Subject: A flying washer for facades

Hello,

We build cleaning equipment to order, mostly for window cleaners who each run one machine. They want a tethered window cleaning drone for walls that a cherry picker can't reach. We expect to build about 60 a year. Each customer asks for different lights and aerials, so we need to add fittings to the frame without new main parts.

It has to wash up to 20 m above the ground. The pump stays on the ground and gives 80 bar at 5.5 L/min. Our main hose weighs 3 kg when full and ends in a G1/4 male thread. The pilot must be able to swing the jet in flight from level to straight down, for sills and roofs. With the jet level, the nozzle should be at least 250 mm ahead of the blades.

We need 18 minutes in the air at a time. After landing it must be ready again in a few minutes, with the hose still on and lying whichever way it fell. One person lifts it out of the van, so keep it under 12 kg without the main hose. It works from a 2 m square of closed pavement, which may slope by 10 degrees.

It will be wet all day: IP44. If the hose snags, it must come free before it pulls the aircraft down. There must be an emergency stop for the pilot and another on the aircraft. The pilot needs a picture of the work, the aircraft should measure its own distance from the wall, and people in the street must be able to see its lights.

Our workshop covers turning, milling, grinding, sawing, bending, welding and 3D printing in plastics. Local firms do sheet cutting, castings, mouldings, composites, hardening, coatings and circuit boards.

Regards

**Design reasoning**

### What it has to lift

Adding up the pieces gives about 10.6 kg with the leader hose, so I use that. With 3 kg of main hose it flies at 13.6 kg, or 133 N.

The jet pushes back with 5.5/60 kg/s x 126 m/s = 12 N, which is small. A snagged hose is the harder case. A breakaway coupling parts at 100 N. It sits above the main hose, so the rotors then hold 104 + 100 = 204 N. Four rotors at 65 N give 260 N, about twice the flying weight.

### Choices that set the layout

| Question | Chosen | Rejected, and why |
|---|---|---|
| Energy | 36 cells on board, 2.4 kg | Power up the tether: 36 A at 44 V with 5% drop over 20 m needs 11.5 mm² each way, 4.1 kg of copper. A high voltage saves copper but runs beside a wet hose |
| Rotors | four of 610 mm | Six: two more sets of bought motor, controller and propeller add 0.75 kg. They could survive a failed motor; four cannot, so change 1 below overturns this choice |
| Rotor side | under the arms | Above: the blades sweep from 220 to 830 mm from the hub's axis, just where lights and aerials stand |
| Lance tilt | linear actuator on a crank | Set by hand: it can't change in flight, and an 866 mm lance left pointing down can't land |
| Water to the lance | hollow pivot bolt | A hose loop across the pivot needs a 40 mm bend radius and flexes at 80 bar |

Opposite rotors are 1,050 mm apart, which leaves 132 mm between neighbouring blade tips. The lance points through that gap, 74 mm below the middle of the blades' hubs. Its nozzle is 1,000 mm from the hub's axis and 324 mm ahead of the front discs.

### Arms and hub

Each arm is a 30 x 1 aluminium tube in two clamps, 45 mm apart. Peak thrust acts 434 mm outside the outer clamp: 28.2 N m / 639 mm³ = 44 MPa. The most drilled arm has about 500 mm³ left beside a 7 mm lead hole, 365 mm from the rotor's axis: 65 N x 365 mm / 500 mm³ = 47 MPa, or about 140 MPa with a factor of three for the hole. The tube yields near 276 MPa. Carbon tube would save about 45 g an arm, 0.18 kg in all. I prefer metal under the clamps and at the drilled holes.

The clamps pass 633 N and 698 N into two 3 mm plates. The lower plate is the weak member. I estimate that at 2 mm it yields at 78 N on one rotor, only 1.2 times the peak. At 3 mm it holds 78 N x (3/2)² = 175 N, 2.7 times the peak.

Slit collars fit anywhere on an arm and offer a flat pad, so a customer's mast needs no new frame, at most a hole in the tube for its lead. Four carry masts; three on the right arm are free.

### Rotor drives

At 13.6 kg each rotor gives 33 N, half its peak. That takes about half the peak torque, 1.0 N m at 3,200 rpm, against 1.2 N m rated and 2 N m peak. The propeller is screwed to the motor's bell, so there is no reducer. Thrust pushes the bell straight on to the lower of two 6800 bearings.

Shaft power is 4 x 340 W. At 85% efficiency the pack gives 1.6 kW, slightly above the 1,550 W rating, which must be raised to match. Eighteen minutes take 480 Wh of 599 Wh. Each controller is limited to 29 A, 116 A for four, below the pack's 150 A protection.

### Tilting a lance full of water

Level, the filled lance asks 2.9 N m. The actuator's lever is then 20.5 mm, growing to 34 mm at 45 degrees and 26 mm at 90, so there is no dead point. Seal and bore friction add about 1 N m: 190 N in all, against 200 N rated. Breaking loose takes an estimated 250 N of the 300 N peak. A 3 g landing asks 8.7 N m, or 424 N; the screw holds 500 N without current. The range uses 47.8 mm of a 50 mm stroke and takes 12 s.

### Standing on its own hose

The hose leaves the rear of the underside, 90 mm behind the axis, where its weight offsets 2.6 N m of the lance's. It bends to 40 mm over a guide and can bend to 50 mm on the ground. With its port 5.5 mm below the drum's rim, that sets the soles at 5.5 + 40 + 50 + 5.5 = 101 mm below the rim. The battery slides out sideways, clear of the hose.

### Making sixty a year

| Pieces | Material | Process and what it asks |
|---|---|---|
| Arms, booms, lance tube, tip sleeve | 6061-T6 | sawn stock tube; holes drilled in a jig |
| Clamps, collars, pivot block, lance eye | 6061-T6 | milled profiles, with most features reached from few sides |
| Motor mounts, bases, bells, drum rings | 6061-T6 | turned, then milled or drilled |
| Hub plates | 6061-T6 | laser-cut, flat |
| Drum wall | 5052-H32 | laser-cut, rolled, seam-welded, polished |
| Covers, battery case, lid and bay, pods, masts | PA12 | printed from nylon powder: no tooling, but hollows need a way out for powder |
| Motor shafts | 420 stainless | turned, hardened, ground |
| Pivot bolt, liner | 316 stainless | turned; sawn |
| Cell plates | copper | laser-cut, bare for welding |
| Light tubes | PC | sawn and drilled |
| Feelers | 301 spring wire | bent |

Motor windings and magnets, bearings, propellers, controllers, cells, actuator, radios, radar, camera, hose and couplings are bought.

### Leads kept away from blades

Power and signal leads run inside the arms, through a sponge bung at each root. The right light's lead runs in a stiff 6 mm tube, because a loose one could sag into the rotor. The radar's lead has a turn of slack for the lance's full tilt.

### Building and servicing

The bottom ring takes the battery bay, pivot block and standoffs; the wall goes over them. The lower deck follows. Each arm is dressed on the bench, then pushed to its stop, pinned and clamped. The right light, cameras, lance and actuator come next, then the upper deck, top ring and cover, hose, underside, wires and propellers. The battery goes in last.

An arm's clamp screws can be reached from above through the upper plate. Two pinched latches free the battery.

### Against the brief

- **20 m height, 3 kg hose:** met on thrust, by calculation: 260 N against 133 N.
- **80 bar, 5.5 L/min, G1/4:** thread met; pressure to be tested.
- **Jet level to straight down:** geometry met, 0 to 90 degrees. Force to be tested, with only 5% in hand when level.
- **Nozzle 250 mm ahead:** met, 324 mm.
- **18 minutes:** to be tested; the estimate uses 80% of the pack.
- **Ready again with the hose on:** met by layout, given a second, charged pack; time to be tested.
- **12 kg:** about 10.6 kg as drawn; to be weighed. Missed with change 1 below if the rotors keep their size: two more add 0.75 kg of bought parts and about 0.8 kg of arms, clamps, mounts and machined motor parts, so 10.6 + 0.75 + 0.8 = 12.15 kg, before any guard.
- **2 m square:** it fits, at about 1.75 x 1.66 m including blades and feelers; landing within the 120 mm left at each end is to be tested. Six rotors of this size and spacing would not fit: they span 2 x (742 + 305) = 2,094 mm.
- **10 degree slope:** about 12 degrees nose-down, by estimate; to be tested. Missed if a rear foot lands on the hose: 11 mm over the 137 mm between rear and front feet adds 4.6 degrees. The front feet must stand further forward.
- **IP44:** missed as drawn on the first 4, which keeps out a 1 mm wire: the drum's weeps are 2 mm wide and the motors' vents 7 mm. The weeps need a mesh with openings under 1 mm and the motors fully potted windings before release; splashing is to be tested.
- **Snagged hose:** for a pull straight down, 204 of 260 N, and at most 114 of 130 N on the rear pair; slanting pulls, the jerk and the coupling's parting force at 80 bar are to be tested. That pressure on a plain 6 mm bore pushes the halves apart with 8 MPa x 28.3 mm² = 226 N, so the coupling must be a pressure-balanced one.
- **Stops:** met for the pilot, missed on the aircraft. The transmitter's button and a guarded switch on the cover both open the battery's main switch. With the rotors turning, the one on the cover can only be reached over them, so the transmitter's comes first.
- **Picture:** met by layout. The first camera is fixed and looks ahead, so it loses a jet that points down; a second looks down from under the same boom. The worst tilt is 41 degrees. The jet's mark, 0.3 m past the nozzle, is then 803 mm ahead of the second camera and 745 mm below it: 47 degrees from the middle of a picture that reaches 50. Nearer level the first camera has it.
- **Lights:** to be tested from the street, as they stand above the arms.
- **Added fittings:** met for mounting, and for power up to 1 A at 12 V. The distribution board has a spare fused socket, which a plug reaches through the windows of both hub plates once the top cover is off.
- **Wall distance:** to be tested near level; missed with the jet pointing down, as the radar tilts with the lance.

I can't accept these weak spots. A failed rotor loses the aircraft. The propeller hubs stand only 0.2 m above the ground. The long feeler touches 90 mm before the blades, but only along the left arm. If the actuator fails with the lance down, the aircraft must land on something raised.

The model that follows still lacks these changes. All five hold up its release:

1. Six smaller rotors instead of four, sized to land with one stopped; frame, hub plates, pack, flight time and the nozzle's lead over the blades must be worked out again, within 12 kg and the 2 m square with the guards of change 2 on.
2. A guard round every rotor, with a latching stop button outside a rear one.
3. A spring to raise the lance and a release from a failed actuator, both to be sized.
4. The radar on the camera's boom, to be tested there for false echoes from the level lance, the jet, the blades and their guards.
5. Front feet further forward, mesh over the drum's weeps, fully potted motor windings and a pressure-balanced breakaway coupling.

design.py (build123d, millimetres) builds the pieces and their assembly, and ends with product, the parts list, where each made piece names the folder of its shop programs. Its other words: bodies: what moves as one, the first standing still; joins: how the copies of a body hold; joints: a tree, each at 0 in the pose drawn; after: joints that move first; holds_by: the pair that keeps a setting, or hand, or load; stops: copies that meet at the end of a range; loops: pins that close a linkage; cables: drawn only; order: each copy with the way it comes from, and how far; show: about six seconds of the product at work; comes_out: pulls right out; in_place: wound, tied or threaded where it sits; limbs: a latch, tab or flap that bends as part of its piece; yearly: how many are made in a year; spec: the ratings, loads, sizes and flows of such a product; drives: what moves each axis; tools: tool points with their payload; balances: it walks, flies, swims or balances; tolerances: datums, sizes and fits that matter, by piece. Part 1 of 4:

FILE: design.py
"""Tethered facade-washing quadcopter: drum hub, four arms with underslung rotors, tilting lance, hose."""

import math

from build123d import *


# Layout; heights count from the drum's lower rim
hover = 950  # the drum's rim above the end of the leader hose
nose_angle = 135  # the lance points midway between the left and the far arm
arm_angles = RIGHT, FAR, LEFT, NEAR = 0, 90, 180, 270
arm_z, lance_z = 160, 32
rotor_r = 525  # rotors hang under the arms, clear of the beacons
rotor_angles = 0, 20, 20, 0
edge, spigot_play = 0.5, 0.05  # lead-in of bores and spigots; play of those that centre
play = 0.2  # a side, where sintered nylon or raw tube makes a fit
washer_t, washer_way, nylon_washer_t = 0.5, 7.4, 1.6  # ISO 7089 M3, and the room that it takes; nylon M6

# Drum
drum_d, wall_t, wall_h = 220, 1, 192
ring_d = drum_d - 2 * wall_t - 2 * play
floor_z, floor_t, floor_h, floor_bore, floor_opening = 5, 4, 11, 208, 140  # bottom ring
floor_top = floor_z + floor_t
weep_d, floor_weeps = 2, [(98, 20), (-98, 0), (0, 98)]
crown_z, crown_h, crown_bore = 184, 19, 207  # top ring
crown_lip_bore, crown_lip_t = 198, 2
crown_grooves, crown_groove_w, crown_groove_deep = (10.5, 14.5), 2, 0.6
lower_screw_z, lower_screw_angles = 11.5, range(-35, 216, 50)
upper_screw_z, upper_screw_angles = 188, range(0, 360, 60)
dome_screw_r, cover_screws, cover_screw_angle = 106.8, 6, 30
dome_flange, dome_h, dome_top_r, dome_t, dome_panel, dome_spigot = 4, 24, 76, 1.6, 3, 3.5
dome_seal_r, dome_cord, dome_groove_w, dome_groove_deep = 101.6, 3, 3.6, 2  # face seal of sponge cord, squeezed by a third
pry_notch = (7, 18, 1.5)
switch_at, gooseneck_at = (0, -60), (42, 42)  # on the top cover
dish_r, dish_z, dish_t, dish_seat = 88, -14, 1.6, 4  # the bottom cover's flat, its wall, and what its screws clamp
dish_screws, drain_d, drain_r = [(94, 0), (-90, 40), (-90, -40)], 4, 72
standoff_r, standoff_angles = 98, (35, 145, 215, 325)  # from the nose; the front ones stand over the front legs
leg_angles, leg_rib_t, foot_d, foot_h = (35, 125, 235, 325), 2, 20, 10
grommet_hole = 36
vent_hole, radar_hole, beacon_hole = (122, 66, 12.4), (0, 104, 8.2), (208, 25, 11)  # angle from the nose, height and diameter
actuator_hole = (315, 128, radar_hole[2])

# Hub frame
plate_t, lower_plate_d, upper_plate_d = 3, 210, 196
lower_plate_hole, upper_plate_hole, window_d, window_r = 56, 48, 44, 67
relief_r, relief_l, relief_w = 64.5, 28, 20
clamp_back, clamp_ear, clamp_t, clamp_h, clamp_slit, clamp_screw, clamp_thread = 18, 23, 8, 19, 1.5, 12, 7
clamp_pinch, clamp_pinch_seat, clamp_pinch_thread, clamp_lip_t, clamp_lip_bore = 19, 5.5, 8.5, 1.5, 27
clamp_r = (42, 87)
standoff_d, standoff_thread = 8, 8
lower_plate_z, upper_plate_z = arm_z - clamp_h - plate_t, arm_z + clamp_h
standoff_l = lower_plate_z - floor_top

# Arms and what they carry
arm_d, arm_wall = 30, 1
arm_root = clamp_r[0] - clamp_t / 2
bung_r, bung_t, bung_d, bung_way, arm_weep_r = 50, 8, 29, 10, 120  # what gets into an arm stops at its bung, and drains outside the drum
tube_lead_hole, tube_grommet_bore = 7, 5  # in arms, collars and lance
collar_w, collar_d, collar_pad_z, collar_pad_w, collar_screw = 16, 37, 22, 28, 10
collar_ear_z, collar_ear_w, collar_pinch_z, collar_slit = 27, 14, 22, 1.5
collar_thread, lead_pilot_d, lead_pilot_bore = 6, 6.6, 4
aerial_r, left_beacon_r, feeler_post_r = 160, 360, 450
root_collar_r, bright_collar_r, right_beacon_r = 140, (196, 226), 442
boom_d, boom_wall, boom_end, boom_tip, helix_r = 35, 1, 715, 765, 738
tan_d, tan_wall, tan_end = 36, 1.5, 745
amber_d, amber_wall, amber_l, amber_spigot = 40, 2, 175, 10
amber_screw_z, amber_screw_angle = 5, 135
stem_d, stem_h, beacon_cap_h = 36, 104, 20
beacon_lean, beacon_foot_x, beacon_foot_l, spine_x, spine_d, hood_h = 17, 14, 50, 30, 16, 30
strip_w, strip_l, strip_t, strip_slot = 33, 170.8, 1.6, 8
conduit_d, conduit_wall, conduit_r = 6, 1, 20  # stiff, so that the right beacon's lead cannot sag into the rotor
conduit_inside, conduit_via, conduit_port_z, conduit_end_y = 6, [(215, 55, -22), (380, 40, 0)], -30, 12.5
saddle_t, post_d, post_root_d, aerial_post_h, feeler_post_t = 7, 13, 16, 98, 12
aerial_stud, strobe_stud, wire_d = 8, 10, 3
hoop_z, hoop_angle, hoop_tail, hoop_run, hoop_r, hoop_bend, hoop_end = 95, -30, 65, 300, 100, 85, 55
feeler_z, feeler_run, feeler_back, feeler_kink, feeler_kink_r, feeler_tail = 11, 560, 24, 30, 15, 25
loop_z, loop_rise, loop_start, loop_r, loop_bend, loop_end = 38, 26, 22, 115, 124, 12
spike_x, spike_z, spike_l, feeler_post_h = -4, 42, 145, 54
pod_plan = [(-40, -26), (-40, 42), (5, 64), (40, 38), (40, -30), (-10, -36)]
pod_r, pod_h, pod_band, pod_crown, pod_t, pod_gap = 160, 28, 14, 0.75, 2, 0.3
pod_screws = [(x, y) for x in (-27, 27) for y in (-20, 20)]
pod_lip_h, pod_lip_t = 4, 1.2  # the top laps over it
stalk_at, stalk_h, stub_at, stub_lean = (16, 22), 112, (8, -21), 25

# Motor mount, from the rotor's axis along the arm
mount_d, mount_flat, mount_half = 43, 13, 28
mount_mouth, mount_band, mount_floor_x, socket_d = -60, -50, -30, 34
socket_bore, spigot_d, spigot_bore, spigot_floor_x, spigot_end, mount_way = 30.1, 32.7, 29, 31, 50, 14
pocket_l, pocket_w, pocket_r, pocket_floor = 44, 30, 4.5, 4
mount_slit, mount_slit_end, pinch_x, pinch_z, pinch_seat = 2, -41, -55, 18.2, 5
esc_screws, esc_flange, esc_thread = [(x, y) for x in (-24.5, 24.5) for y in (-12.5, 12.5)], 3, 6.5
esc_l, esc_w, esc_gasket_t, esc_gap = 2 * mount_half - 1, pocket_w + 4, 1, 0.8  # the gasket is squeezed by a fifth
shaft_cap_d, shaft_cap_h, shaft_cap_t = 24.4, 2.8, 1
arm_l = rotor_r + mount_floor_x - arm_root

# Motor 6215, from its mounting face toward the propeller
motor_pcd, phase_x, phase_hole, pilot_d, pilot_h = 32, 18, 7, 22, 1.5
base_neck_d, base_neck, base_d, base_h, base_vent_d, base_vent_r, base_vents = 46, 5, 68, 7, 7, 28.5, 8
base_shoulder_d, stator_bore, stator_d, stator_z, stator_h, coil_h = 26, 23, 62, 11, 15, 21
bearing_bore, bearing_d, bearing_w, bearing_seat, bearing_shoulder = 10, 19, 5, 18.99, 17  # 6800-2RS, seat K7
inner_ring_d, outer_ring_bore, ball_pcd, ball_d, raceway_d = 12.9, 13.4, 14.5, 2.4, 2.6
base_l = stator_z + stator_h
yoke_d, yoke_bore, yoke_z, air_gap = 70, 67, 9, 0.4
bell_boss_d, bell_hub_d, bell_hub_z, bell_spigot_bore, bell_rim_z, bell_web_z, bell_top_z, bell_face_z = 12.6, 28, 27.5, 63, 30, 31, 33.5, 36
bell_window_d, bell_window_r, bell_windows = 13, 22.5, 6
shim_t, clip_t, clip_groove = 0.5, 1, 8  # DIN 6799 8
clip_z = -pilot_h - shim_t - clip_t
shaft_start, shaft_end, shaft_press_d, shaft_pilot_d = -5, 44, 10.03, 9.95
shaft_journal_d = 9.99  # h5: it slides through both inner rings, so that the wave washer preloads them
shaft_flange_d, shaft_flange_t, shaft_fillet, bell_recess_d, bell_recess_z = 13, 1.4, 0.5, 14, 34  # the bell cannot slip off past this flange
prop_hub_d, prop_hub_h, prop_pcd, prop_plate_d, prop_plate_t = 34, 10, 20, 30, 2
blade = [(14, 18, 8, 0), (36, 28, 7, 10), (65, 42, 6, 21), (105, 50, 5, 16), (155, 46, 4, 11), (205, 38, 3, 8), (255, 28, 2.5, 6.5),
         (288, 18, 2, 6), (305, 8, 1.2, 5.5)]  # radius, chord, thickness, pitch angle: 24 x 7.2 inch

# Battery, 12S3P of 21700 cells: a sealed pack that slides out toward -y, between the right and the far arm
cell_d, cell_l, cell_pitch, bus_t, bus_r = 21.2, 70.2, 23, 0.5, 7
pack_angle = 270
row_h = cell_pitch * math.sin(math.radians(60))
row_cells = [(k * cell_pitch, 0) for k in (1, 2, 3)]  # plus up
wedge_cells = [(1.5 * cell_pitch, row_h), (2.5 * cell_pitch, row_h), (2 * cell_pitch, 2 * row_h)]  # plus down
holder_t, holder_r, case_r, case_t = 10, 12.6, 14.4, 1.6  # round the corner cells
case_half, case_front_half = 3 * row_h + case_r, 65
case_boss_r, case_boss_d, front_screws = 71, 7, [(-60.5, -78), (60.5, -78)]
pad_t, pad_r, pad_centre_hole, pad_slot_w, pad_slot_l = 3, 7, 26, 20, 28
bms_size, bms_y, bms_board_t, bms_ledge = (80, 56, 8), -64, 2, 16
terminal_r, terminal_d, terminal_boss_d, terminal_boss_h, sense_tab = 84, 9, 19, 10, (8.5, 2.5)
bay_t, bay_play, bay_step_y, bay_angle, bay_lap_angle, bay_lap_t, bay_lap_h = 1.6, 0.4, -12, 45, 6, 2, 11
bay_screws, bay_boss_d, bay_boss_h = [(79.5, 0), (-79.5, 32), (-79.5, -32)], 7.5, 12
bay_floor = floor_top + bay_t
cell_z = bay_floor + case_t + bus_t
pad_z = cell_z + cell_l + bus_t
case_top = pad_z + pad_t
lid_top, lid_t, lid_lip, lid_lip_t, lid_rail_h, lid_rail_x = case_top + case_t, 2.6, 2.5, 2, 2.6, 50  # the screws bear on lid_top
pack_plug_z, pack_plug_size, pack_plug_nose, pack_plug_tail, pack_plug_flange, pack_plug_screw = 99, (26, 8), 14.5, 9, (52, 15, 2), 22
plug_seal_size, plug_seal_t, plug_seal_gap, plug_land = (36, 15), 4, 2.8, (44, 3, 18)  # sponge, squeezed by 30%: it also holds the latches against their catches
hood_y, hood_top = bay_step_y - plug_seal_gap - pack_plug_flange[2], pack_plug_z + 7.8
low_roof, high_roof = lid_top + lid_rail_h + bay_play, hood_top + bay_play
latch_z, latch_h, latch_t, latch_root, latch_end, latch_swing = 48, 30, 2.5, -44, -98, 5.5
barb_y, barb_h, barb_l = -73, 2.4, 8
handle_w, handle_y, handle_t, handle_h = 90, -138, 7, 14

# Electronics
board_size, board_corner, board_t, board_screw, spacer_l = 120, 18, 2, 26, 25
board_z = lower_plate_z - spacer_l - board_t
arm_socket_r, xt60_pitch, xt60_pin, xt60_size, plug_nose = 17, 7.2, 4.5, (8.2, 16, 16), 7
power_pitch, power_pin, signal_pins, signal_hole = 11, 6, [(x, -8) for x in (-3.75, -1.25, 1.25, 3.75)], 1  # of the battery's socket, with the nose along x
board_sockets = {"flight controller": (42, 38), "stop switch": (44, 49), "right beacon": (44, -49), "receiver": (44, -38),
                 "left beacon": (-42, -42), "spare": (-42, -52), "datalink": (-42, 38), "actuator": (-41, 45), "radar": (-41, 52)}  # each under a window of the lower plate
fc_screw, damper_d, damper_h = 22.5, 10, 8  # M3 on a 45 square
module_x, module_size, module_screw, module_ear_t = 66, (36, 46, 12), 27, 2

# Water path and lance, along and across the nose
G14 = (13.157, 1.337, 11.8)  # G1/4: major diameter, pitch, core
g14, port_thread, liner_d, liner_wall, liner_lead_in = G14[0] / 2, 13, 8, 1, (0.4, 1.2)
pivot_x, block_rear, block_foot, block_t, block_h, block_r = 134, 77, 91, 30, 32, 20
block_screws, block_passage_y, block_deep = [(84, -18), (84, -34)], 23, 26
port_x, port_y, port_z, port_deep, lobe_front, lobe_z = 116, -31, -5.5, 21, 142, -21  # the hose's port lies outside the drum
eye_d, eye_w, eye_bore, eye_neck = 38, 22, 16, 22
leg_at, leg_w = (90, -eye_w / 2 - block_t / 2), 8  # the block's leg leads the lance's moment into the lower plate
block_notch = (-eye_w / 2 - block_t - 1, 1 - eye_w / 2, lance_z + block_h / 2 + 1)  # in the wall: its two sides and its top
block_sole = floor_top - lance_z
block_socket, block_thread, plug_size, plug_l, plug_thread, foot_thread = 6, 21.5, (8, 1), 8, 9, 9.5
pivot_seal_d, pivot_seal_w, eye_seal_y, block_seal_y = 18.4, 2, 7, 2.8  # grooves for O-rings 16 x 1.5, which seal on the bolt's shank
cheek_d, cheek_t, eye_end_play = 26, 4, 0.3
stop_pin_d, stop_pin_l, stop_pin_hole, stop_pin_deep = 5, 12, 4.98, 8
stop_r, stop_slot_w, stop_slot_deep, tilt_range = 14.2, 5.1, 4.5, 90
crank_r, crank_angle, crank_w = 34, 62, 11  # on the eye, above the lance's axis
anchor_z, anchor_d = 130, 13  # the actuator hangs over the pivot, from the block's horn
horn_x, horn_root, horn_neck, horn_step = 114, 13, 8, 25  # its back stands just outside the wall
clevis_d, clevis_head_d, clevis_head_h, clevis_tip = 5, 8, 2, 2
clevis_clip, clevis_washer = (4, 9, 0.7), (5.3, 10, 1)  # DIN 6799 4 and nylon M5: bore, outside, thickness
actuator_closed, actuator_eye_d, actuator_eye_w, actuator_neck, rod_d, rod_l = 100, 10, 6, 8, 8, 82
gearbox_t, gearbox_end, barrel_d, barrel_end, can_d, can_y, can_end = 18, 26, 14, 88, 17, -18, 66  # the actuator's case, from its rear eye
clevis_overhang = clevis_washer[2] + actuator_eye_w
clevis_grip = eye_w + clevis_overhang + eye_end_play
actuator_y, horn_relief = (actuator_eye_w - eye_w) / 2 - clevis_overhang, clevis_overhang + clevis_washer[2]
bolt_flange_d, bolt_flange_t, bolt_hex, bolt_head, bolt_l = 24, 3, 19, 9, 46
bolt_seat = eye_w / 2 + cheek_t + eye_end_play
bolt_shank, bolt_lead_in = bolt_seat + eye_w / 2 + block_socket, (0.5, 1.4)  # its end is drawn tight on the floor of the block's socket
bolt_waist_d, bolt_waist_w, bolt_waist_flank = 13, 5, 2.5
bolt_thread, bolt_relief_d, bolt_relief_w, bolt_cross_hole, bolt_bore_l, passage = (12, 1), 10.5, 2, 4, 34, 5
lance_d, lance_wall, lance_end = 20, 1, 810
lance_spigot_d, lance_spigot_l, lance_pin, lance_pin_thread = 17.8, 30, 7, 3.8
liner_socket_d, liner_socket_l, liner_seal_d, liner_seal_w, liner_seal_at = 8.1, 14, 10.4, 2, 5  # for O-ring 8 x 1.5
tip_head, bush_x, bush_w = 22, 400, 10
lance_lead_x, sleeve_lead_z, thin_lead_d, tie_x, tie_w = (125, 570), -24, 2.4, 65, 2.5
sleeve_d, sleeve_wall, sleeve_drop, sleeve_start, sleeve_end, sleeve_cap_w, radar_d = 40, 1, 31, 600, 818, 12, 30
liner_start = eye_neck + lance_spigot_l - liner_socket_l + edge
liner_l = lance_end - lance_spigot_l + liner_socket_l - edge - liner_start
nozzle_x = 866
camera_angle, camera_z, camera_reach, camera_screw, camera_d, camera_hole = 12, 60, 272, 24, 32, 12
down_camera_x, down_camera_z, camera_deep = 216, 14, 30  # the second camera looks down from under the boom
backer_angle, backer_t, backer_boss, insert_l = 32, 4, 7, 5  # spreads a knock on the camera over the thin wall
hose_d, hose_bore, hose_r, hose_x, hose_crank, tail_hex, tail_socket, tail_l, weak_link_l = 11, 6, 40, -90, (60, -20), 17, 8, 31, 70
tail_end = port_x - tail_l
guide_x, guide_d, guide_foot_d, guide_z, guide_flare = -80, 56, 44, -35.5, 8
ground_bend_r = 50  # of the hose under the standing aircraft, whichever way it lies
leg_z = port_z - hose_r - ground_bend_r - hose_d / 2 + foot_h
guide_screws = [(-84, -19), (-84, 19)]
dust_cap_at, lanyard_z = (23, 0, -395), -310

PITCH = {3: 0.5, 4: 0.7}
CLEAR = {3: 3.4, 4: 4.5}
CLINCH = {3: (4.2, 6.3, 1.5), 4: (5.4, 7.9, 2)}  # hole, body, height
TAPPING_PILOT = 2.3
UP, DOWN = (Align.CENTER, Align.CENTER, Align.MIN), (Align.CENTER, Align.CENTER, Align.MAX)


def polar(r, angle):
    return r * math.cos(math.radians(angle)), r * math.sin(math.radians(angle))


def circle_of(r, count, start=0):
    return [polar(r, start + k * 360 / count) for k in range(count)]


def outline(points, plane=Plane.XZ):
    """A closed section through these corners."""
    with BuildSketch(plane) as sketch:
        with BuildLine():
            Polyline(*points, close=True)
        make_face()
    return sketch.sketch


def rounded(points, r, z=0):
    """All that lies within r of the polygon through these points."""
    with BuildSketch(Plane.XY.offset(z)) as sketch:
        add(outline(points, Plane.XY))
        offset(amount=r)
    return sketch.sketch


def pack_hexagon(r, z=0, angle=pack_angle):
    return rounded(circle_of(3 * cell_pitch, 6, angle), r, z)


def facing(origin, way):
    """A place on a face, looking out along way."""
    return Location(Plane(origin, z_dir=way))


def radial(r, angle, z):
    return facing((*polar(r, angle), z), (*polar(1, angle), 0))


def drill(d, depth):
    Cylinder(d / 2, depth, align=DOWN, mode=Mode.SUBTRACT)


def tap(d, depth, pitch=None, core=None):
    """A blind thread, with its core hole drilled two pitches deeper."""
    pitch = pitch or PITCH[d]
    drill(d, depth)
    drill(core or d - pitch, depth + 2 * pitch)


def tube(d, wall, length):
    """Stock tube along x, from 0."""
    with BuildSketch(Plane.YZ) as section:
        Circle(d / 2)
        Circle(d / 2 - wall, mode=Mode.SUBTRACT)
    extrude(section.sketch, amount=length)


# ---------------------------------------------------------------- drum

def make_drum_wall():
    with BuildPart() as wall:
        with BuildSketch():
            Circle(drum_d / 2)
            Circle(drum_d / 2 - wall_t, mode=Mode.SUBTRACT)
        extrude(amount=wall_h)
        for angle, z, d in wall_holes():
            with Locations(radial(drum_d / 2, angle, z)):
                drill(d, 5)
        with Locations((drum_d / 2, (block_notch[0] + block_notch[1]) / 2, 0)):
            Box(30, block_notch[1] - block_notch[0], block_notch[2], align=UP, mode=Mode.SUBTRACT)
        add(sector(drum_d / 2 - 5, drum_d / 2 + 5, 0, high_roof + edge, bay_angle), mode=Mode.SUBTRACT)
    return wall.part


def sector(inner, outer, bottom, top, half):
    """Part of a ring, so many degrees to each side of the battery's way."""
    with BuildPart(mode=Mode.PRIVATE) as part:
        revolve(Rot(0, 0, pack_angle - half) * outline([(inner, bottom), (outer, bottom), (outer, top), (inner, top)]), Axis.Z, 2 * half)
    return part.part


def wall_screws():
    """Angle from the nose and height of each."""
    return [(a, lower_screw_z) for a in lower_screw_angles] + [(a, upper_screw_z) for a in upper_screw_angles]


def wall_holes():
    """Angle from the nose, height and diameter of each hole."""
    screws = [(a, z, CLEAR[3]) for a, z in wall_screws()]
    camera = [(camera_angle, camera_z + s * camera_screw, CLEAR[3]) for s in (-1, 1)] + [(camera_angle, camera_z, camera_hole)]
    return [*screws, *camera, vent_hole, radar_hole, actuator_hole, beacon_hole] + [((a - nose_angle) % 360, arm_z, grommet_hole) for a in arm_angles]


standoffs = [polar(standoff_r, a) for a in standoff_angles]
rim_gap = case_half + bay_play + bay_t + play


def make_bottom_ring():
    """Its rim is cut away where the battery's bay lies."""
    r, inner = ring_d / 2, floor_bore / 2
    with BuildPart() as ring:
        revolve(outline([(floor_opening / 2, 0), (r, 0), (r, floor_h - edge), (r - edge, floor_h), (inner, floor_h), (inner, floor_t),
                         (floor_opening / 2, floor_t)]), Axis.Z)
        with Locations((0, -r, floor_t)):
            Box(2 * rim_gap, ring_d, floor_h, align=UP, mode=Mode.SUBTRACT)
        for places, d in ((standoffs + block_screws, CLEAR[4]), (dish_screws + guide_screws, CLINCH[4][0]), (bay_screws, CLEAR[3]), (floor_weeps, weep_d)):
            with Locations(*places):
                Hole(d / 2, floor_t)
        with Locations(*[radial(r, a, lower_screw_z - floor_z) for a in lower_screw_angles]):
            drill(3, r - inner + 1)
    return ring.part


def make_top_ring():
    r, outer, inner, lip, step = ring_d / 2, drum_d / 2, crown_bore / 2, crown_lip_bore / 2, wall_h - crown_z
    with BuildPart() as ring:
        revolve(outline([(inner, 0), (r - edge, 0), (r, edge), (r, step), (outer, step), (outer, crown_h),
                         (lip + edge, crown_h), (lip, crown_h - edge), (lip, crown_h - crown_lip_t), (inner, crown_h - crown_lip_t)]), Axis.Z)
        for z in crown_grooves:
            revolve(outline([(outer - crown_groove_deep, z), (outer, z), (outer, z + crown_groove_w), (outer - crown_groove_deep, z + crown_groove_w)]),
                    Axis.Z, mode=Mode.SUBTRACT)
        with Locations(*[radial(r, a, upper_screw_z - crown_z) for a in upper_screw_angles]):
            drill(3, r - inner + 1)
        with Locations(*[(x, y, crown_h) for x, y in circle_of(dome_screw_r, cover_screws, cover_screw_angle)]):
            tap(3, 7.5)
    return ring.part


def make_top_cover():
    """Lies on its seal with a loose spigot, so that it lifts off once its screws are out."""
    r, spigot = drum_d / 2, crown_lip_bore / 2 - 2 * play
    inner, inside, outside = spigot - 2, dome_seal_r - dome_groove_w / 2, dome_seal_r + dome_groove_w / 2
    with BuildPart() as cover:
        with BuildSketch(Plane.XZ):
            with BuildLine():
                Polyline((inner + dome_t, dome_flange), (r - 1, dome_flange), (r, dome_flange - 1), (r, 0),
                         (outside, 0), (outside, dome_groove_deep), (inside, dome_groove_deep), (inside, 0),
                         (spigot, 0), (spigot, 1 - dome_spigot), (spigot - 1, -dome_spigot), (inner, -dome_spigot), (inner, dome_flange))
                RadiusArc((inner, dome_flange), (dome_top_r, dome_h - dome_t), -28)
                Polyline((dome_top_r, dome_h - dome_t), (0, dome_h - dome_t), (0, dome_h), (dome_top_r, dome_h))
                RadiusArc((dome_top_r, dome_h), (inner + dome_t, dome_flange), 29)
            make_face()
        revolve(axis=Axis.Z)
        with Locations(*[(x, y, dome_h) for x, y in (switch_at, gooseneck_at)]):
            Cylinder(12, dome_panel, align=DOWN)
            drill(6.4, dome_panel)
        for side in (-1, 1):  # guard of the stop switch
            with BuildSketch(Plane.XZ.offset(side * 11 - 1.25 - switch_at[1])):
                with Locations((switch_at[0], dome_h + 8)):
                    Trapezoid(30, 17, 65)
            extrude(amount=2.5)
        with PolarLocations(r, 2):
            Box(*pry_notch, align=UP, mode=Mode.SUBTRACT)
        with Locations(*[(x, y, dome_flange) for x, y in circle_of(dome_screw_r, cover_screws, cover_screw_angle)]):
            drill(CLEAR[3], dome_flange)
    return cover.part


def make_bottom_cover():
    """The dark underside: a drained dish over the hose, with four hollow legs that bear on the bottom ring; a rib joins those of each side."""
    r, inner, legs = ring_d / 2 - play, dish_z + dish_t, [polar(standoff_r, a) for a in leg_angles]
    boss = [(14, 0), (14, -8), (19, -8), (20, -7), (20, -5), (17, -3), (17, 0)]
    bead = [(47, 0), (49, -4), (52, -4), (54, 0)]
    with BuildPart() as cover:
        revolve(outline([(0, dish_z), *[(x, dish_z + z) for x, z in boss + bead], (dish_r, dish_z), (r, 0), (r, floor_z), (0, floor_z)]), Axis.Z)
        with BuildPart(mode=Mode.SUBTRACT):
            revolve(outline([(0, inner), (dish_r - edge, inner), (r - dish_t, 1), (r - dish_t, floor_z), (0, floor_z)]), Axis.Z)
            with Locations(*[(x, y, floor_z) for x, y in dish_screws]):
                drill(12, floor_z - dish_z)
            with BuildSketch(Plane.XY.offset(inner)):
                for side in (legs[:2], legs[2:]):
                    SlotArc(Edge.make_line(*side), leg_rib_t)
            extrude(amount=floor_z - inner, mode=Mode.SUBTRACT)
        with Locations(*[Rot(0, 0, a) * Pos(standoff_r, 0, floor_z) for a in leg_angles]):
            Cylinder(foot_d / 2, floor_z - leg_z, align=DOWN)
            drill(foot_d - 2 * dish_t, floor_z - leg_z - 2)
        with Locations(*[radial(standoff_r, a, leg_z + 3) for a in leg_angles]):
            drill(drain_d, foot_d)
        with Locations(*[(x, y, floor_z) for x, y in dish_screws]):
            drill(CLEAR[4], dish_seat)
            with Locations((0, 0, -dish_seat)):
                drill(8.6, floor_z - dish_z)
        with PolarLocations(drain_r, 4, 45):
            drill(drain_d, -dish_z)
        with Locations((r, port_y, floor_z)):  # way for the hose's tail
            Box(2 * (r - tail_end + 4), tail_hex + 4, floor_z - dish_z, align=DOWN, mode=Mode.SUBTRACT)
        with BuildSketch(Plane.XY.offset(floor_z)):  # room for its guide
            SlotCenterPoint((-r, 0), (guide_x, 0), guide_d + 4 * play)
        extrude(amount=leg_z - floor_z, mode=Mode.SUBTRACT)
    return cover.part


def make_hose_guide():
    """Leads the hose over a curved, flared floor to where it hangs, and takes its pull into the bottom ring."""
    turn, floor, reach = Pos(hose_x + hose_r, 0, port_z - hose_r), hose_r - hose_d / 2, 2.5 * hose_r
    half = hose_d / 2 + edge
    mouth = half + (reach - hose_r) * math.tan(math.radians(guide_flare))
    with BuildPart() as guide:
        with Locations((guide_x, 0, guide_z)):
            Cone(guide_foot_d / 2, guide_d / 2, floor_z - guide_z, align=UP)
        fillet(guide.edges().sort_by(Axis.Z)[0], 5)
        with BuildSketch(Plane(turn * Plane.YZ.location)) as groove:
            with BuildLine():
                Polyline((-half, floor + half), (-mouth, reach), (mouth, reach), (half, floor + half))
                ThreePointArc((half, floor + half), (0, floor), (-half, floor + half))
            make_face()
        revolve(axis=Axis(turn.position, (0, -1, 0)), revolution_arc=90, mode=Mode.SUBTRACT)
        extrude(groove.sketch, amount=guide_d, dir=(1, 0, 0), mode=Mode.SUBTRACT)
        with Locations(*[(x, y, floor_z) for x, y in guide_screws]):
            drill(CLEAR[4], dish_seat)
        with BuildSketch(Plane.XY.offset(floor_z - dish_seat)):  # the screws' recesses are open to the side
            for x, y in guide_screws:
                SlotArc(Edge.make_line((x, y), (x, 2 * y)), 8.6)
        extrude(amount=guide_z - floor_z, mode=Mode.SUBTRACT)
    return guide.part


def make_notch_seal():
    """The bead of sealant between the wall and the pivot block."""
    left, right, top = block_notch
    with BuildPart() as bead:
        revolve(outline([(ring_d / 2, top - block_h - 2), (drum_d / 2, top - block_h - 2), (drum_d / 2, top), (ring_d / 2, top)]), Axis.Z)
        with Locations((drum_d / 2, (left + right) / 2, lance_z)):
            Box(30, right - left, drum_d, mode=Mode.INTERSECT)
            Box(30, block_t, block_h, mode=Mode.SUBTRACT)
    return bead.part


def make_grommet(hole, bore, lip, r=drum_d / 2, flange=2):
    """A cable grommet as it sits in a round wall of this radius, on the x axis."""
    with BuildPart() as grommet:
        revolve(outline([(r - wall_t - flange, -hole), (r + flange, -hole), (r + flange, hole), (r - wall_t - flange, hole)]), Axis.Z)
        revolve(outline([(0, bore / 2), (r + 5, bore / 2), (r + 5, hole / 2 + lip), (0, hole / 2 + lip)]), Axis.X, mode=Mode.INTERSECT)
        with BuildPart(mode=Mode.SUBTRACT):
            revolve(outline([(r - wall_t, -hole), (r, -hole), (r, hole), (r - wall_t, hole)]), Axis.Z)
            with Locations(radial(r + 5, 0, 0)):
                drill(hole, r + 5)
    return grommet.part


# ---------------------------------------------------------------- hub frame

def at_clamps(*across):
    """Places at every clamp, so far to the side of its arm."""
    return [Vector(r, y).rotate(Axis.Z, a) for a in arm_angles for r in clamp_r for y in across]


def make_lower_plate():
    with BuildPart() as plate:
        with BuildSketch():
            Circle(lower_plate_d / 2)
            Circle(lower_plate_hole / 2, mode=Mode.SUBTRACT)
            with PolarLocations(window_r, 4, 45):
                Circle(window_d / 2, mode=Mode.SUBTRACT)
            with PolarLocations(relief_r, 4):
                SlotOverall(relief_l, relief_w, mode=Mode.SUBTRACT)
        extrude(amount=plate_t)
        with Locations(*at_clamps(-clamp_screw, clamp_screw)):
            Hole(CLEAR[3] / 2)
        with Locations(*[Vector(place).rotate(Axis.Z, nose_angle) for place in (*standoffs, leg_at)]):
            Hole(CLEAR[4] / 2)
        with GridLocations(2 * board_screw, 2 * board_screw, 2, 2):
            Hole(CLEAR[3] / 2)
    return plate.part


def make_upper_plate():
    """Drawn with the nose along x."""
    with BuildPart() as plate:
        with BuildSketch():
            Circle(upper_plate_d / 2)
            Circle(upper_plate_hole / 2, mode=Mode.SUBTRACT)
            with PolarLocations(window_r, 2, 90):
                Circle(window_d / 2, mode=Mode.SUBTRACT)
            with PolarLocations(relief_r, 4, 45):
                SlotOverall(relief_l, relief_w, mode=Mode.SUBTRACT)
            with PolarLocations(module_x, 2):
                Circle(relief_w / 2, mode=Mode.SUBTRACT)
            with Locations((upper_plate_d / 2, 0)):  # way for the radio's leads
                Circle(relief_w / 2, mode=Mode.SUBTRACT)
        extrude(amount=plate_t)
        with Locations(Rot(0, 0, -nose_angle)):
            with Locations(*at_clamps(-clamp_screw, clamp_screw)):
                Hole(CLEAR[3] / 2)
            with Locations(*at_clamps(clamp_pinch), *circle_of(clamp_r[0], 4)):  # an arm is freed from above, with this plate in place
                Hole(3.25)
        with GridLocations(2 * fc_screw, 2 * fc_screw, 2, 2):
            Hole(CLINCH[3][0] / 2)
        with GridLocations(2 * module_x, 2 * module_screw, 2, 2):
            Hole(CLINCH[3][0] / 2)
    return plate.part


def clamp_profile():
    with BuildSketch(Plane.YZ.offset(clamp_t / 2)) as section:
        with Locations(((clamp_ear - clamp_back) / 2, 0)):
            RectangleRounded(clamp_ear + clamp_back, 2 * clamp_h, 1)
    return section.sketch


def clamp_body(lip):
    """Slit ring, screwed to both plates; the arm runs along x, and comes in from +x."""
    extrude(clamp_profile(), amount=-clamp_t - lip)
    revolve(outline([(-clamp_t / 2, 0), (-clamp_t / 2, arm_d / 2), (clamp_t / 2 - edge, arm_d / 2), (clamp_t / 2, arm_d / 2 + edge), (clamp_t / 2, 0)]),
            Axis.X, mode=Mode.SUBTRACT)  # 30 H8
    with Locations((0, clamp_ear, 0)):
        Box(2 * clamp_t, 2 * clamp_ear, clamp_slit, mode=Mode.SUBTRACT)
    with Locations((0, clamp_pinch, clamp_h)):
        drill(6, clamp_h - clamp_pinch_seat)
        drill(CLEAR[3], clamp_h)
    with Locations((0, clamp_pinch, 0)):
        tap(3, clamp_pinch_thread)
    with Locations(*[facing((0, y, side * clamp_h), (0, 0, side)) for y in (-clamp_screw, clamp_screw) for side in (-1, 1)]):
        tap(3, clamp_thread)


def make_arm_clamp():
    with BuildPart() as clamp:
        clamp_body(0)
    return clamp.part


def make_root_clamp():
    """The arm stops on its lip, and a screw from above pins it."""
    with BuildPart() as clamp:
        clamp_body(clamp_lip_t)
        with Locations(facing((0, 0, 0), (1, 0, 0))):
            drill(clamp_lip_bore, clamp_t)
        with Locations((0, 0, clamp_h)):
            drill(3, clamp_h)  # M3
    return clamp.part


def make_standoff():
    with BuildPart() as standoff:
        Cylinder(standoff_d / 2, standoff_l, align=UP)
        chamfer(standoff.edges().filter_by(GeomType.CIRCLE), edge)
        with Locations(facing((0, 0, 0), (0, 0, -1)), (0, 0, standoff_l)):
            tap(4, standoff_thread + 1.5)
    return standoff.part


# ---------------------------------------------------------------- arms

def arm_holes(leads):
    """Distance from the tube's inner end, side (1 above, -1 below) and diameter."""
    holes = [(clamp_r[0], 1, 3.2), (arm_weep_r, -1, weep_d), (rotor_r + pinch_x, -1, 3.2), *[(r, 1, tube_lead_hole) for r in leads]]
    return [(r - arm_root, side, d) for r, side, d in holes]


def drilled_tube(d, wall, length, holes):
    with BuildPart() as piece:
        tube(d, wall, length)
        for x, side, hole in holes:
            with Locations(facing((x, 0, side * d / 2), (0, 0, side))):
                drill(hole, d / 4)
    return piece.part


def make_arm():
    return drilled_tube(arm_d, arm_wall, arm_l, arm_holes([]))


def make_pod_arm():
    return drilled_tube(arm_d, arm_wall, arm_l, arm_holes([pod_r]))


def make_beacon_arm():
    return drilled_tube(arm_d, arm_wall, arm_l, arm_holes([aerial_r, left_beacon_r]))


def make_arm_bung():
    """Sponge, cut oversize: it closes on the tube and on the bundle of leads."""
    with BuildPart() as bung:
        Cylinder(bung_d / 2, bung_t, align=UP)
        Hole(bung_way / 2)
    return bung.part


def collar_profile():
    with BuildSketch(Plane.YZ) as section:
        Circle(collar_d / 2)
        RectangleRounded(collar_pad_w, collar_pad_z, 1.5, align=(Align.CENTER, Align.MIN))
        RectangleRounded(collar_ear_w, collar_ear_z, 1.5, align=(Align.CENTER, Align.MAX))
        fillet([v for v in section.vertices() if abs(math.hypot(v.X, v.Y) - collar_d / 2) < 0.01 and abs(v.Y) > 1], 4.5)
        Circle(arm_d / 2, mode=Mode.SUBTRACT)
    return section.sketch


def make_collar():
    """Slit collar with a pad for what stands on the arm."""
    with BuildPart() as collar:
        extrude(collar_profile(), amount=collar_w / 2, both=True)
        Box(collar_w, collar_slit, collar_ear_z, align=DOWN, mode=Mode.SUBTRACT)
        with Locations(facing((0, collar_ear_w / 2, -collar_pinch_z), (0, 1, 0))):
            drill(3, collar_ear_w)
            drill(CLEAR[3], collar_ear_w / 2)
        with Locations((0, 0, collar_pad_z)):
            drill(tube_lead_hole, collar_pad_z)
            with Locations((0, collar_screw), (0, -collar_screw)):
                tap(3, collar_thread)
    return collar.part


def make_motor_mount():
    """Socket for the arm, a pocket under the controller, and a spigot for a boom."""
    big, socket, spigot, bore, way = mount_d / 2, socket_d / 2, spigot_d / 2, socket_bore / 2, mount_way / 2
    with BuildPart() as mount:
        revolve(outline([(mount_mouth, bore + edge), (mount_mouth, big - edge), (mount_mouth + edge, big), (mount_band, big),
                         (mount_band, socket), (-mount_half, socket), (-mount_half, big), (mount_half, big),
                         (mount_half, spigot), (spigot_end - edge, spigot), (spigot_end, spigot - edge), (spigot_end, spigot_bore / 2),
                         (spigot_floor_x, spigot_bore / 2), (spigot_floor_x, way),
                         (mount_floor_x, way), (mount_floor_x, bore), (mount_mouth + edge, bore)]), Axis.X)
        with Locations((0, 0, mount_flat + 5), (0, 0, -mount_flat - 5)):
            Box(2 * mount_half, mount_d, 10, mode=Mode.SUBTRACT)
        with BuildSketch(Plane.XY.offset(pocket_floor - mount_flat)):
            RectangleRounded(pocket_l, pocket_w, pocket_r)
        extrude(amount=mount_d, mode=Mode.SUBTRACT)
        drill(pilot_d, mount_flat)
        with PolarLocations(motor_pcd / 2, 4, 45):
            drill(CLEAR[4], mount_flat)
        with Locations((phase_x, 0)):
            drill(phase_hole, mount_flat)
        with Locations(*[(x, y, mount_flat) for x, y in esc_screws]):
            tap(3, esc_thread)
        with BuildSketch():
            SlotCenterPoint((mount_mouth, 0), (mount_slit_end, 0), mount_slit)
        extrude(amount=mount_d, mode=Mode.SUBTRACT)
        with Locations(facing((pinch_x, big, pinch_z), (0, 1, 0))):
            drill(3, mount_d)
            drill(CLEAR[3], big)
            drill(6, big - pinch_seat)
        with Locations(facing((pinch_x, 0, -big), (0, 0, -1))):
            drill(3, big)
    return mount.part


def make_controller_gasket():
    with BuildPart() as gasket:
        with BuildSketch():
            RectangleRounded(esc_l + 1, esc_w, 1)
            RectangleRounded(pocket_l - 2, pocket_w, pocket_r, mode=Mode.SUBTRACT)
        extrude(amount=esc_gasket_t)
        with Locations(*esc_screws):
            Hole(1.6)
    return gasket.part


def make_shaft_cap():
    """Closes the motor's pilot hole, and keeps the leads off the turning shaft and its clip; its origin is on the pocket's floor."""
    r, spigot = shaft_cap_d / 2, pilot_d / 2 - play
    bore, under = spigot - shaft_cap_t, shaft_cap_h - shaft_cap_t
    with BuildPart() as cap:
        revolve(outline([(0, under), (bore, under), (bore, -2), (spigot, -2), (spigot, 0), (r, 0), (r, under), (r - 1, shaft_cap_h), (0, shaft_cap_h)]), Axis.Z)
    return cap.part


def make_boom():
    return drilled_tube(boom_d, boom_wall, boom_end - rotor_r - mount_half, [])


def make_tan_sleeve():
    """Laminate, so that the compass in its end sees no metal."""
    return drilled_tube(tan_d, tan_wall, tan_end - rotor_r - mount_half, [])


def make_boom_tip():
    """Closes a boom and carries a satellite aerial."""
    r, plug, length, aerial = boom_d / 2, boom_d / 2 - boom_wall - play, boom_tip - boom_end, helix_r - boom_end
    with BuildPart() as tip:
        revolve(outline([(-12, plug - 1), (-11, plug), (0, plug), (0, r), (length, r), (length, 0), (length - 2, 0),
                         (length - 2, r - 6), (length - 7, r - 2.5), (-12, r - 2.5)]), Axis.X)
        fillet(tip.edges().filter_by(GeomType.CIRCLE).group_by(Axis.X)[-1], 6)
        with Locations((aerial, 0, r + 4)):
            Cylinder(11, 10, align=DOWN)
            drill(aerial_stud + 2 * play, 12)
    return tip.part


def make_end_plug(bore, d):
    r = bore / 2 - play
    with BuildPart() as plug:
        revolve(outline([(-10, r - 1.6), (-10, r - edge), (-9, r), (0, r), (0, d / 2), (2, d / 2), (4, d / 2 - 3), (4, 0), (2, 0), (2, r - 1.6)]), Axis.X)
    return plug.part


def make_arm_cap():
    return make_end_plug(spigot_bore, spigot_d)


def make_sleeve_plug():
    return make_end_plug(tan_d - 2 * tan_wall, tan_d)


# ---------------------------------------------------------------- beacons, wires, aerials

def saddle():
    """The foot that is screwed to a collar's pad."""
    with BuildSketch() as foot:
        RectangleRounded(collar_w + 2, collar_pad_w, 3)
    extrude(foot.sketch, amount=saddle_t)


def saddle_holes():
    with Locations((0, collar_screw, saddle_t), (0, -collar_screw, saddle_t)):
        drill(CLEAR[3], saddle_t)
        Cylinder(washer_way / 2, aerial_post_h - saddle_t, align=UP, mode=Mode.SUBTRACT)


def lead_pilot():
    """Locates the foot, clocks the collar on the arm, and lines the lead's way through both."""
    Cylinder(lead_pilot_d / 2, collar_pad_z - arm_d / 2 + arm_wall, align=DOWN)
    with Locations((0, 0, saddle_t)):
        drill(lead_pilot_bore, collar_pad_z)


def amber_seat(place):
    """Spigot for the amber tube, slotted for the light strip."""
    r = amber_d / 2 - amber_wall - play
    revolve(place * outline([(14, -2), (r, -2), (r, amber_spigot - 1), (r - 1, amber_spigot), (14, amber_spigot)]), Axis(place.position, Plane(place).z_dir))
    with Locations(place * Pos(0, 0, amber_spigot)):
        Box(strip_w + 0.6, strip_t + 2 * play, strip_slot, align=DOWN, mode=Mode.SUBTRACT)


def amber_screws(place):
    return [place * radial(amber_d / 2, amber_screw_angle + turn, amber_screw_z) for turn in (0, 180)]


def amber_bosses(place):
    """Two screws hold the tube, so that it comes off for the light strip and the saddle's screws."""
    with Locations(*amber_screws(place)):
        with Locations((0, 0, -amber_wall - 2)):
            Cylinder(3.75, 6, align=DOWN)
        drill(TAPPING_PILOT, 11)


amber_holes = [(amber_screw_z, side, 3.2) for side in (-1, 1)]


def make_amber_tube():
    return drilled_tube(amber_d, amber_wall, amber_l, amber_holes)


def make_light_strip():
    with BuildPart() as board:
        Box(strip_l, strip_w, strip_t, align=UP)
    return board.part


def make_beacon_stem():
    r, big = stem_d / 2, amber_d / 2
    with BuildPart() as stem:
        revolve(outline([(0, 0), (r - 2, 0), (r, 2), (r, stem_h - 20), (big, stem_h - 16), (big, stem_h), (14, stem_h),
                         (14, stem_h - 16), (r - 1.6, stem_h - 22), (r - 1.6, saddle_t), (0, saddle_t)]), Axis.Z)
        lead_pilot()
        amber_seat(Pos(0, 0, stem_h))
        amber_bosses(Pos(0, 0, stem_h))
        saddle_holes()
        with Locations(radial(big, hoop_angle, hoop_z)):
            drill(wire_d + 2 * play, amber_d)
    return stem.part


def make_beacon_cap():
    with BuildPart() as cap:
        Cylinder(amber_d / 2, beacon_cap_h, align=UP)
        fillet(cap.edges().sort_by(Axis.Z)[-1], 4)
        Cylinder(14, feeler_z - 4, align=UP, mode=Mode.SUBTRACT)
        amber_seat(Rot(180, 0, 0))
        with Locations(radial(amber_d / 2, 0, feeler_z)):
            drill(wire_d + 2 * play, amber_d)
    return cap.part


beacon_seat = Pos(beacon_foot_x, 0, saddle_t / 2) * Rot(0, beacon_lean, 0) * Pos(0, 0, beacon_foot_l)


def make_beacon_foot():
    big, length = amber_d / 2, beacon_foot_l
    lean = Axis(beacon_seat.position, Plane(beacon_seat).z_dir)
    with BuildPart() as foot:
        revolve(beacon_seat * outline([(0, 0), (big, 0), (big, -12), (9, 6 - length), (9, -length - 3), (0, -length - 3)]), lean)
        split(bisect_by=Plane.XY)
        with BuildSketch():
            with Locations((beacon_foot_x / 2, 0)):
                RectangleRounded(collar_w + beacon_foot_x + 2, collar_pad_w, 3)
        extrude(amount=saddle_t)
        with BuildSketch(Plane(beacon_seat)):
            with Locations((spine_x / 2, 0)):
                SlotCenterToCenter(spine_x, spine_d + 4)
        extrude(amount=-10)
        extrude(outline([(-collar_w / 2, saddle_t), (beacon_foot_x, saddle_t), (beacon_foot_x, 36)]), amount=2.5, both=True)  # gusset
        with Locations(beacon_seat * facing((0, big, conduit_port_z), (0, 1, 0))):
            Cylinder(conduit_d / 2 + 2.5, big, align=DOWN)
        revolve(beacon_seat * outline([(0, 0), (14, 0), (14, -10), (big - 4, -14), (6.5, 8 - length), (0, 8 - length)]), lean, mode=Mode.SUBTRACT)
        amber_seat(beacon_seat)
        amber_bosses(beacon_seat)
        with Locations(beacon_seat * Pos(spine_x, 0, 0)):
            drill(spine_d + 2 * play, 7)
        with Locations(beacon_seat * facing((0, big, conduit_port_z), (0, 1, 0))):
            drill(conduit_d + 2 * play, big - conduit_end_y)
            drill(conduit_d - 2 * conduit_wall - 2 * play, big)  # keeps the lead off the conduit's edge
        saddle_holes()
    return foot.part


conduit_port = Pos(right_beacon_r, 0, collar_pad_z) * beacon_seat * Pos(0, 0, conduit_port_z)
conduit_corners = [*[Vector(*polar(drum_d / 2 + out, nose_angle + beacon_hole[0]), beacon_hole[1] - arm_z) for out in (-conduit_inside, 25)],
                   *[Vector(point) for point in conduit_via], *[(conduit_port * Pos(0, y, 0)).position for y in (44, conduit_end_y)]]


def conduit_path():
    with BuildLine() as path:
        FilletPolyline(*conduit_corners, radius=conduit_r)
    return path.wire()


def make_conduit():
    """From the drum's wall to the right beacon's foot; its origin is the hub's axis, level with the arms."""
    with BuildPart() as conduit:
        with BuildSketch(Plane(conduit_corners[0], z_dir=conduit_corners[1] - conduit_corners[0])):
            Circle(conduit_d / 2)
            Circle(conduit_d / 2 - conduit_wall, mode=Mode.SUBTRACT)
        sweep(path=conduit_path())
    return conduit.part


def make_beacon_hood():
    """Pale cap with a stay that reaches down to the foot; its origin is the top of the amber tube."""
    length, width = amber_d / 2 + spine_x + spine_d / 2 + 8, amber_d + 8
    middle = (spine_x + spine_d / 2 - amber_d / 2) / 2
    with BuildPart() as hood:
        with BuildSketch():
            with Locations((middle, 0)):
                SlotOverall(length, width)
        extrude(amount=hood_h)
        fillet(hood.edges().group_by(Axis.Z)[-1], 7)
        with BuildSketch(Plane.XY.offset(2)):
            with Locations((middle, 0)):
                SlotOverall(length - 3.2, width - 3.2)
        room = extrude(amount=hood_h - 3.6, mode=Mode.PRIVATE)
        add(room.fillet(5.4, room.edges().group_by(Axis.Z)[-1]), mode=Mode.SUBTRACT)
        amber_seat(Rot(180, 0, 0))
        with Locations((spine_x, 0, 0)):
            Cylinder(spine_d / 2, amber_l + 6, align=DOWN)
        with Locations((spine_x, 0, 2)):
            drill(spine_d - 3, amber_l + 8)
        with Locations((0, 0, 2)):
            drill(28, 2)
    return hood.part


def make_aerial_post():
    with BuildPart() as post:
        saddle()
        Cone(post_root_d / 2, post_d / 2, aerial_post_h, align=UP)
        with Locations((0, 0, aerial_post_h)):
            drill(aerial_stud + 2 * play, 14)
            drill(lead_pilot_bore, aerial_post_h - saddle_t)
        lead_pilot()
        saddle_holes()
    return post.part


loop_root = Pos(-2, 0, loop_z - 6) * Rot(0, -loop_rise, 0)

def make_feeler_post():
    with BuildPart() as post:
        saddle()
        with BuildSketch(Plane.XZ):
            with BuildLine():
                FilletPolyline((-7, 1), (7, 1), (7, 16), (16, 34), (12, 46), (2, feeler_post_h),
                               (-10, feeler_post_h), (-10, 26), (-7, 16), radius=3, close=True)
            make_face()
        extrude(amount=feeler_post_t / 2, both=True)
        with Locations(loop_root * facing((loop_start + 4, 0, 0), (1, 0, 0))):
            drill(wire_d + 2 * play, loop_start + 4)
        with Locations((spike_x, 0, feeler_post_h)):
            drill(wire_d + 2 * play, feeler_post_h - spike_z)
        saddle_holes()
    return post.part


def bent(d, steps):
    """Wire from the origin along x. A step is a straight length, or (radius, angle) of a bend toward y."""
    with BuildPart() as piece:
        with BuildLine() as path:
            end, heading = Vector(), Vector(1, 0)
            for step in steps:
                line = JernArc(end, heading, *step) if isinstance(step, tuple) else Line(end, end + heading * step)
                end, heading = line @ 1, line % 1
        with BuildSketch(Plane.YZ):
            Circle(d / 2)
        sweep(path=path.line)
    return piece.part


def end_of(steps):
    """The place of a bent wire's far end, with x along it."""
    place = Pos()
    for step in steps:
        place *= Pos(0, step[0]) * Rot(0, 0, step[1]) * Pos(0, -step[0]) if isinstance(step, tuple) else Pos(step, 0)
    return place


hoop_steps = [hoop_tail + hoop_run, (hoop_r, hoop_bend), hoop_end]
feeler_steps = [feeler_run + feeler_back, (feeler_kink_r, feeler_kink), feeler_tail]
loop_steps = [loop_start, (loop_r, loop_bend), loop_end]


def make_hoop_wire():
    return bent(wire_d, hoop_steps)


def make_feeler_wire():
    return bent(wire_d, feeler_steps)


def make_loop_wire():
    return bent(wire_d, loop_steps)


def make_spike_wire():
    return bent(wire_d, [spike_l])


def pod_section(z, inset, size=1):
    with BuildSketch(Plane.XY.offset(z)) as sketch:
        add(outline([(x * size, 10 + (y - 10) * size) for x, y in pod_plan], Plane.XY))
        if inset:
            offset(amount=-inset, kind=Kind.INTERSECTION)
    return sketch.sketch


def pod_body(side, inset):
    """Half of the faceted pod, or with an inset its room."""
    levels = [(0 if inset else pod_gap, 1), (pod_band - inset / 2, 1), (pod_h - inset, pod_crown)]
    loft([pod_section(side * z, inset, size) for z, size in levels], ruled=True, mode=Mode.SUBTRACT if inset else Mode.ADD)


def pod_shell(side):
    pod_body(side, 0)
    pod_body(side, pod_t)
    if side < 0:  # lip on a ledge; the seam outside it is filled with sealant
        extrude(pod_section(-pod_gap, pod_t / 2), amount=pod_t, dir=(0, 0, -1))
        extrude(pod_section(-pod_gap, pod_t + play), amount=pod_lip_h, dir=(0, 0, 1))
        Box(pod_r, arm_d, pod_lip_h, align=UP, mode=Mode.SUBTRACT)
        extrude(pod_section(-pod_gap - pod_t, pod_t + play + pod_lip_t), amount=pod_t + pod_lip_h, dir=(0, 0, 1), mode=Mode.SUBTRACT)
    for x in sorted({x for x, y in pod_screws}):  # bulkheads that grip the arm
        with Locations((x, 0, side * pod_gap)):
            Box(8, 2 * pod_screws[1][1] + 8, arm_d / 2 + 4, align=UP if side > 0 else DOWN)
    with Locations(facing((pod_r / 2, 0, 0), (1, 0, 0))):
        drill(arm_d, pod_r)


stub_seat = Pos(*stub_at, pod_h - 6) * Rot(stub_lean, 0, 0) * Pos(0, 0, 14)


def make_pod_top():
    with BuildPart() as top:
        pod_shell(1)
        with Locations((*stalk_at, pod_h - pod_t)):
            Cone(10, 7.5, stalk_h - pod_h + pod_t, align=UP)
        with Locations(stub_seat):
            Cylinder(8, 14, align=DOWN)
            drill(aerial_stud + 2 * play, 20)
        with Locations((*stalk_at, stalk_h)):
            drill(strobe_stud + 2 * play, stalk_h - pod_h + 2 * pod_t)
        with Locations(*[facing((x, y, 0), (0, 0, -1)) for x, y in pod_screws]):
            drill(TAPPING_PILOT, 11)
    return top.part


def make_pod_bottom():
    with BuildPart() as bottom:
        pod_shell(-1)
        with Locations(*pod_screws):
            drill(3.2, pod_h)
        with Locations(*[(x, y, -5) for x, y in pod_screws]):
            drill(6, pod_h)
        with Locations((0, 32, -4)):  # shelf for the receiver
            Box(30, 3, pod_h - 5, align=DOWN)
            Box(34, 22, 2, align=DOWN)
        with Locations((0, 0, pod_t - pod_h)):  # drain
            drill(3, pod_t)
    return bottom.part


def make_camera_boom():
    """Along x from the drum's axis."""
    r, head = drum_d / 2, camera_reach - 34
    with BuildPart() as boom:
        with BuildSketch(Plane.YZ.offset(r - 3)):
            SlotOverall(2 * camera_screw + 12, 26, rotation=90)
        extrude(amount=7)
        revolve(outline([(r, 0), (r, 12), (r + 45, 12), (r + 48, 16), (r + 62, 16), (r + 65, 13), (r + 80, 13), (r + 83, 16),
                         (r + 97, 16), (r + 100, 12), (head - 8, 12), (head, 20), (camera_reach - 2, 20), (camera_reach, 18), (camera_reach, 0)]), Axis.X)
        with Locations((down_camera_x, 0, 0)):
            Cylinder(camera_d / 2 + 2, down_camera_z + camera_deep, align=DOWN)
        revolve(outline([(r + 5, 0), (r + 5, 10.4), (head - 4, 10.4), (head + 4, 13), (head + 4, camera_d / 2 + play),
                         (camera_reach, camera_d / 2 + play), (camera_reach, 0)]), Axis.X, mode=Mode.SUBTRACT)
        with Locations(facing((down_camera_x, 0, -down_camera_z - camera_deep), (0, 0, -1))):
            drill(camera_d + 2 * play, camera_deep)
            drill(8, down_camera_z + camera_deep)  # way for its lead
        Cylinder(r, 3 * camera_screw, mode=Mode.SUBTRACT)
        with Locations(radial(r + 1, 0, 0)):  # pilot that lines the wall's hole
            Cylinder(camera_hole / 2 - 0.3, 4, align=DOWN)
        with Locations(radial(r + 5, 0, 0)):
            drill(camera_hole - 4, 8)
        with Locations(radial(r + 5, 0, camera_screw), radial(r + 5, 0, -camera_screw)):
            drill(CLEAR[3], 8)
    return boom.part


def make_camera_backer():
    """Bonded inside the wall behind the camera's boom; its origin is on the drum's axis."""
    r, half = drum_d / 2 - wall_t, camera_screw + 10
    screws = [radial(r, 0, s * camera_screw) for s in (-1, 1)]
    with BuildPart() as backer:
        section = outline([(r - backer_t, -half), (r, -half), (r, half), (r - backer_t, half)])
        revolve(Rot(0, 0, -backer_angle / 2) * section, Axis.Z, backer_angle)
        with Locations(*screws):
            with Locations((0, 0, -1)):
                Cylinder(4.5, backer_boss - 1, align=DOWN)
            drill(CLEAR[3], backer_boss)
            with Locations((0, 0, insert_l - backer_boss)):
                drill(4, insert_l)
        with Locations(radial(r, 0, 0)):
            drill(camera_hole, backer_boss)
    return backer.part


# ---------------------------------------------------------------- motor

def make_motor_base():
    seat, shoulder, pilot, stator = bearing_seat / 2, bearing_shoulder / 2, (pilot_d - spigot_play) / 2, (stator_bore - spigot_play) / 2
    with BuildPart() as base:
        revolve(outline([(seat + 0.3, -pilot_h), (pilot - 0.3, -pilot_h), (pilot, 0.3 - pilot_h), (pilot, 0), (base_neck_d / 2, 0),
                         (base_neck_d / 2, base_neck), (base_d / 2, base_neck), (base_d / 2, base_h),
                         (base_shoulder_d / 2, base_h), (base_shoulder_d / 2, stator_z), (stator, stator_z), (stator, base_l - edge),
                         (stator - edge, base_l), (seat + 0.3, base_l), (seat, base_l - 0.3), (seat, base_l - bearing_w),
                         (shoulder, base_l - bearing_w), (shoulder, bearing_w - pilot_h), (seat, bearing_w - pilot_h), (seat, 0.3 - pilot_h)]), Axis.Z)
        with PolarLocations(motor_pcd / 2, 4, 45):
            Hole(2)  # M4
        with Locations((phase_x, 0)):
            Hole(phase_hole / 2)
        with PolarLocations(base_vent_r, base_vents, 180 / base_vents):
            Hole(base_vent_d / 2)
    return base.part
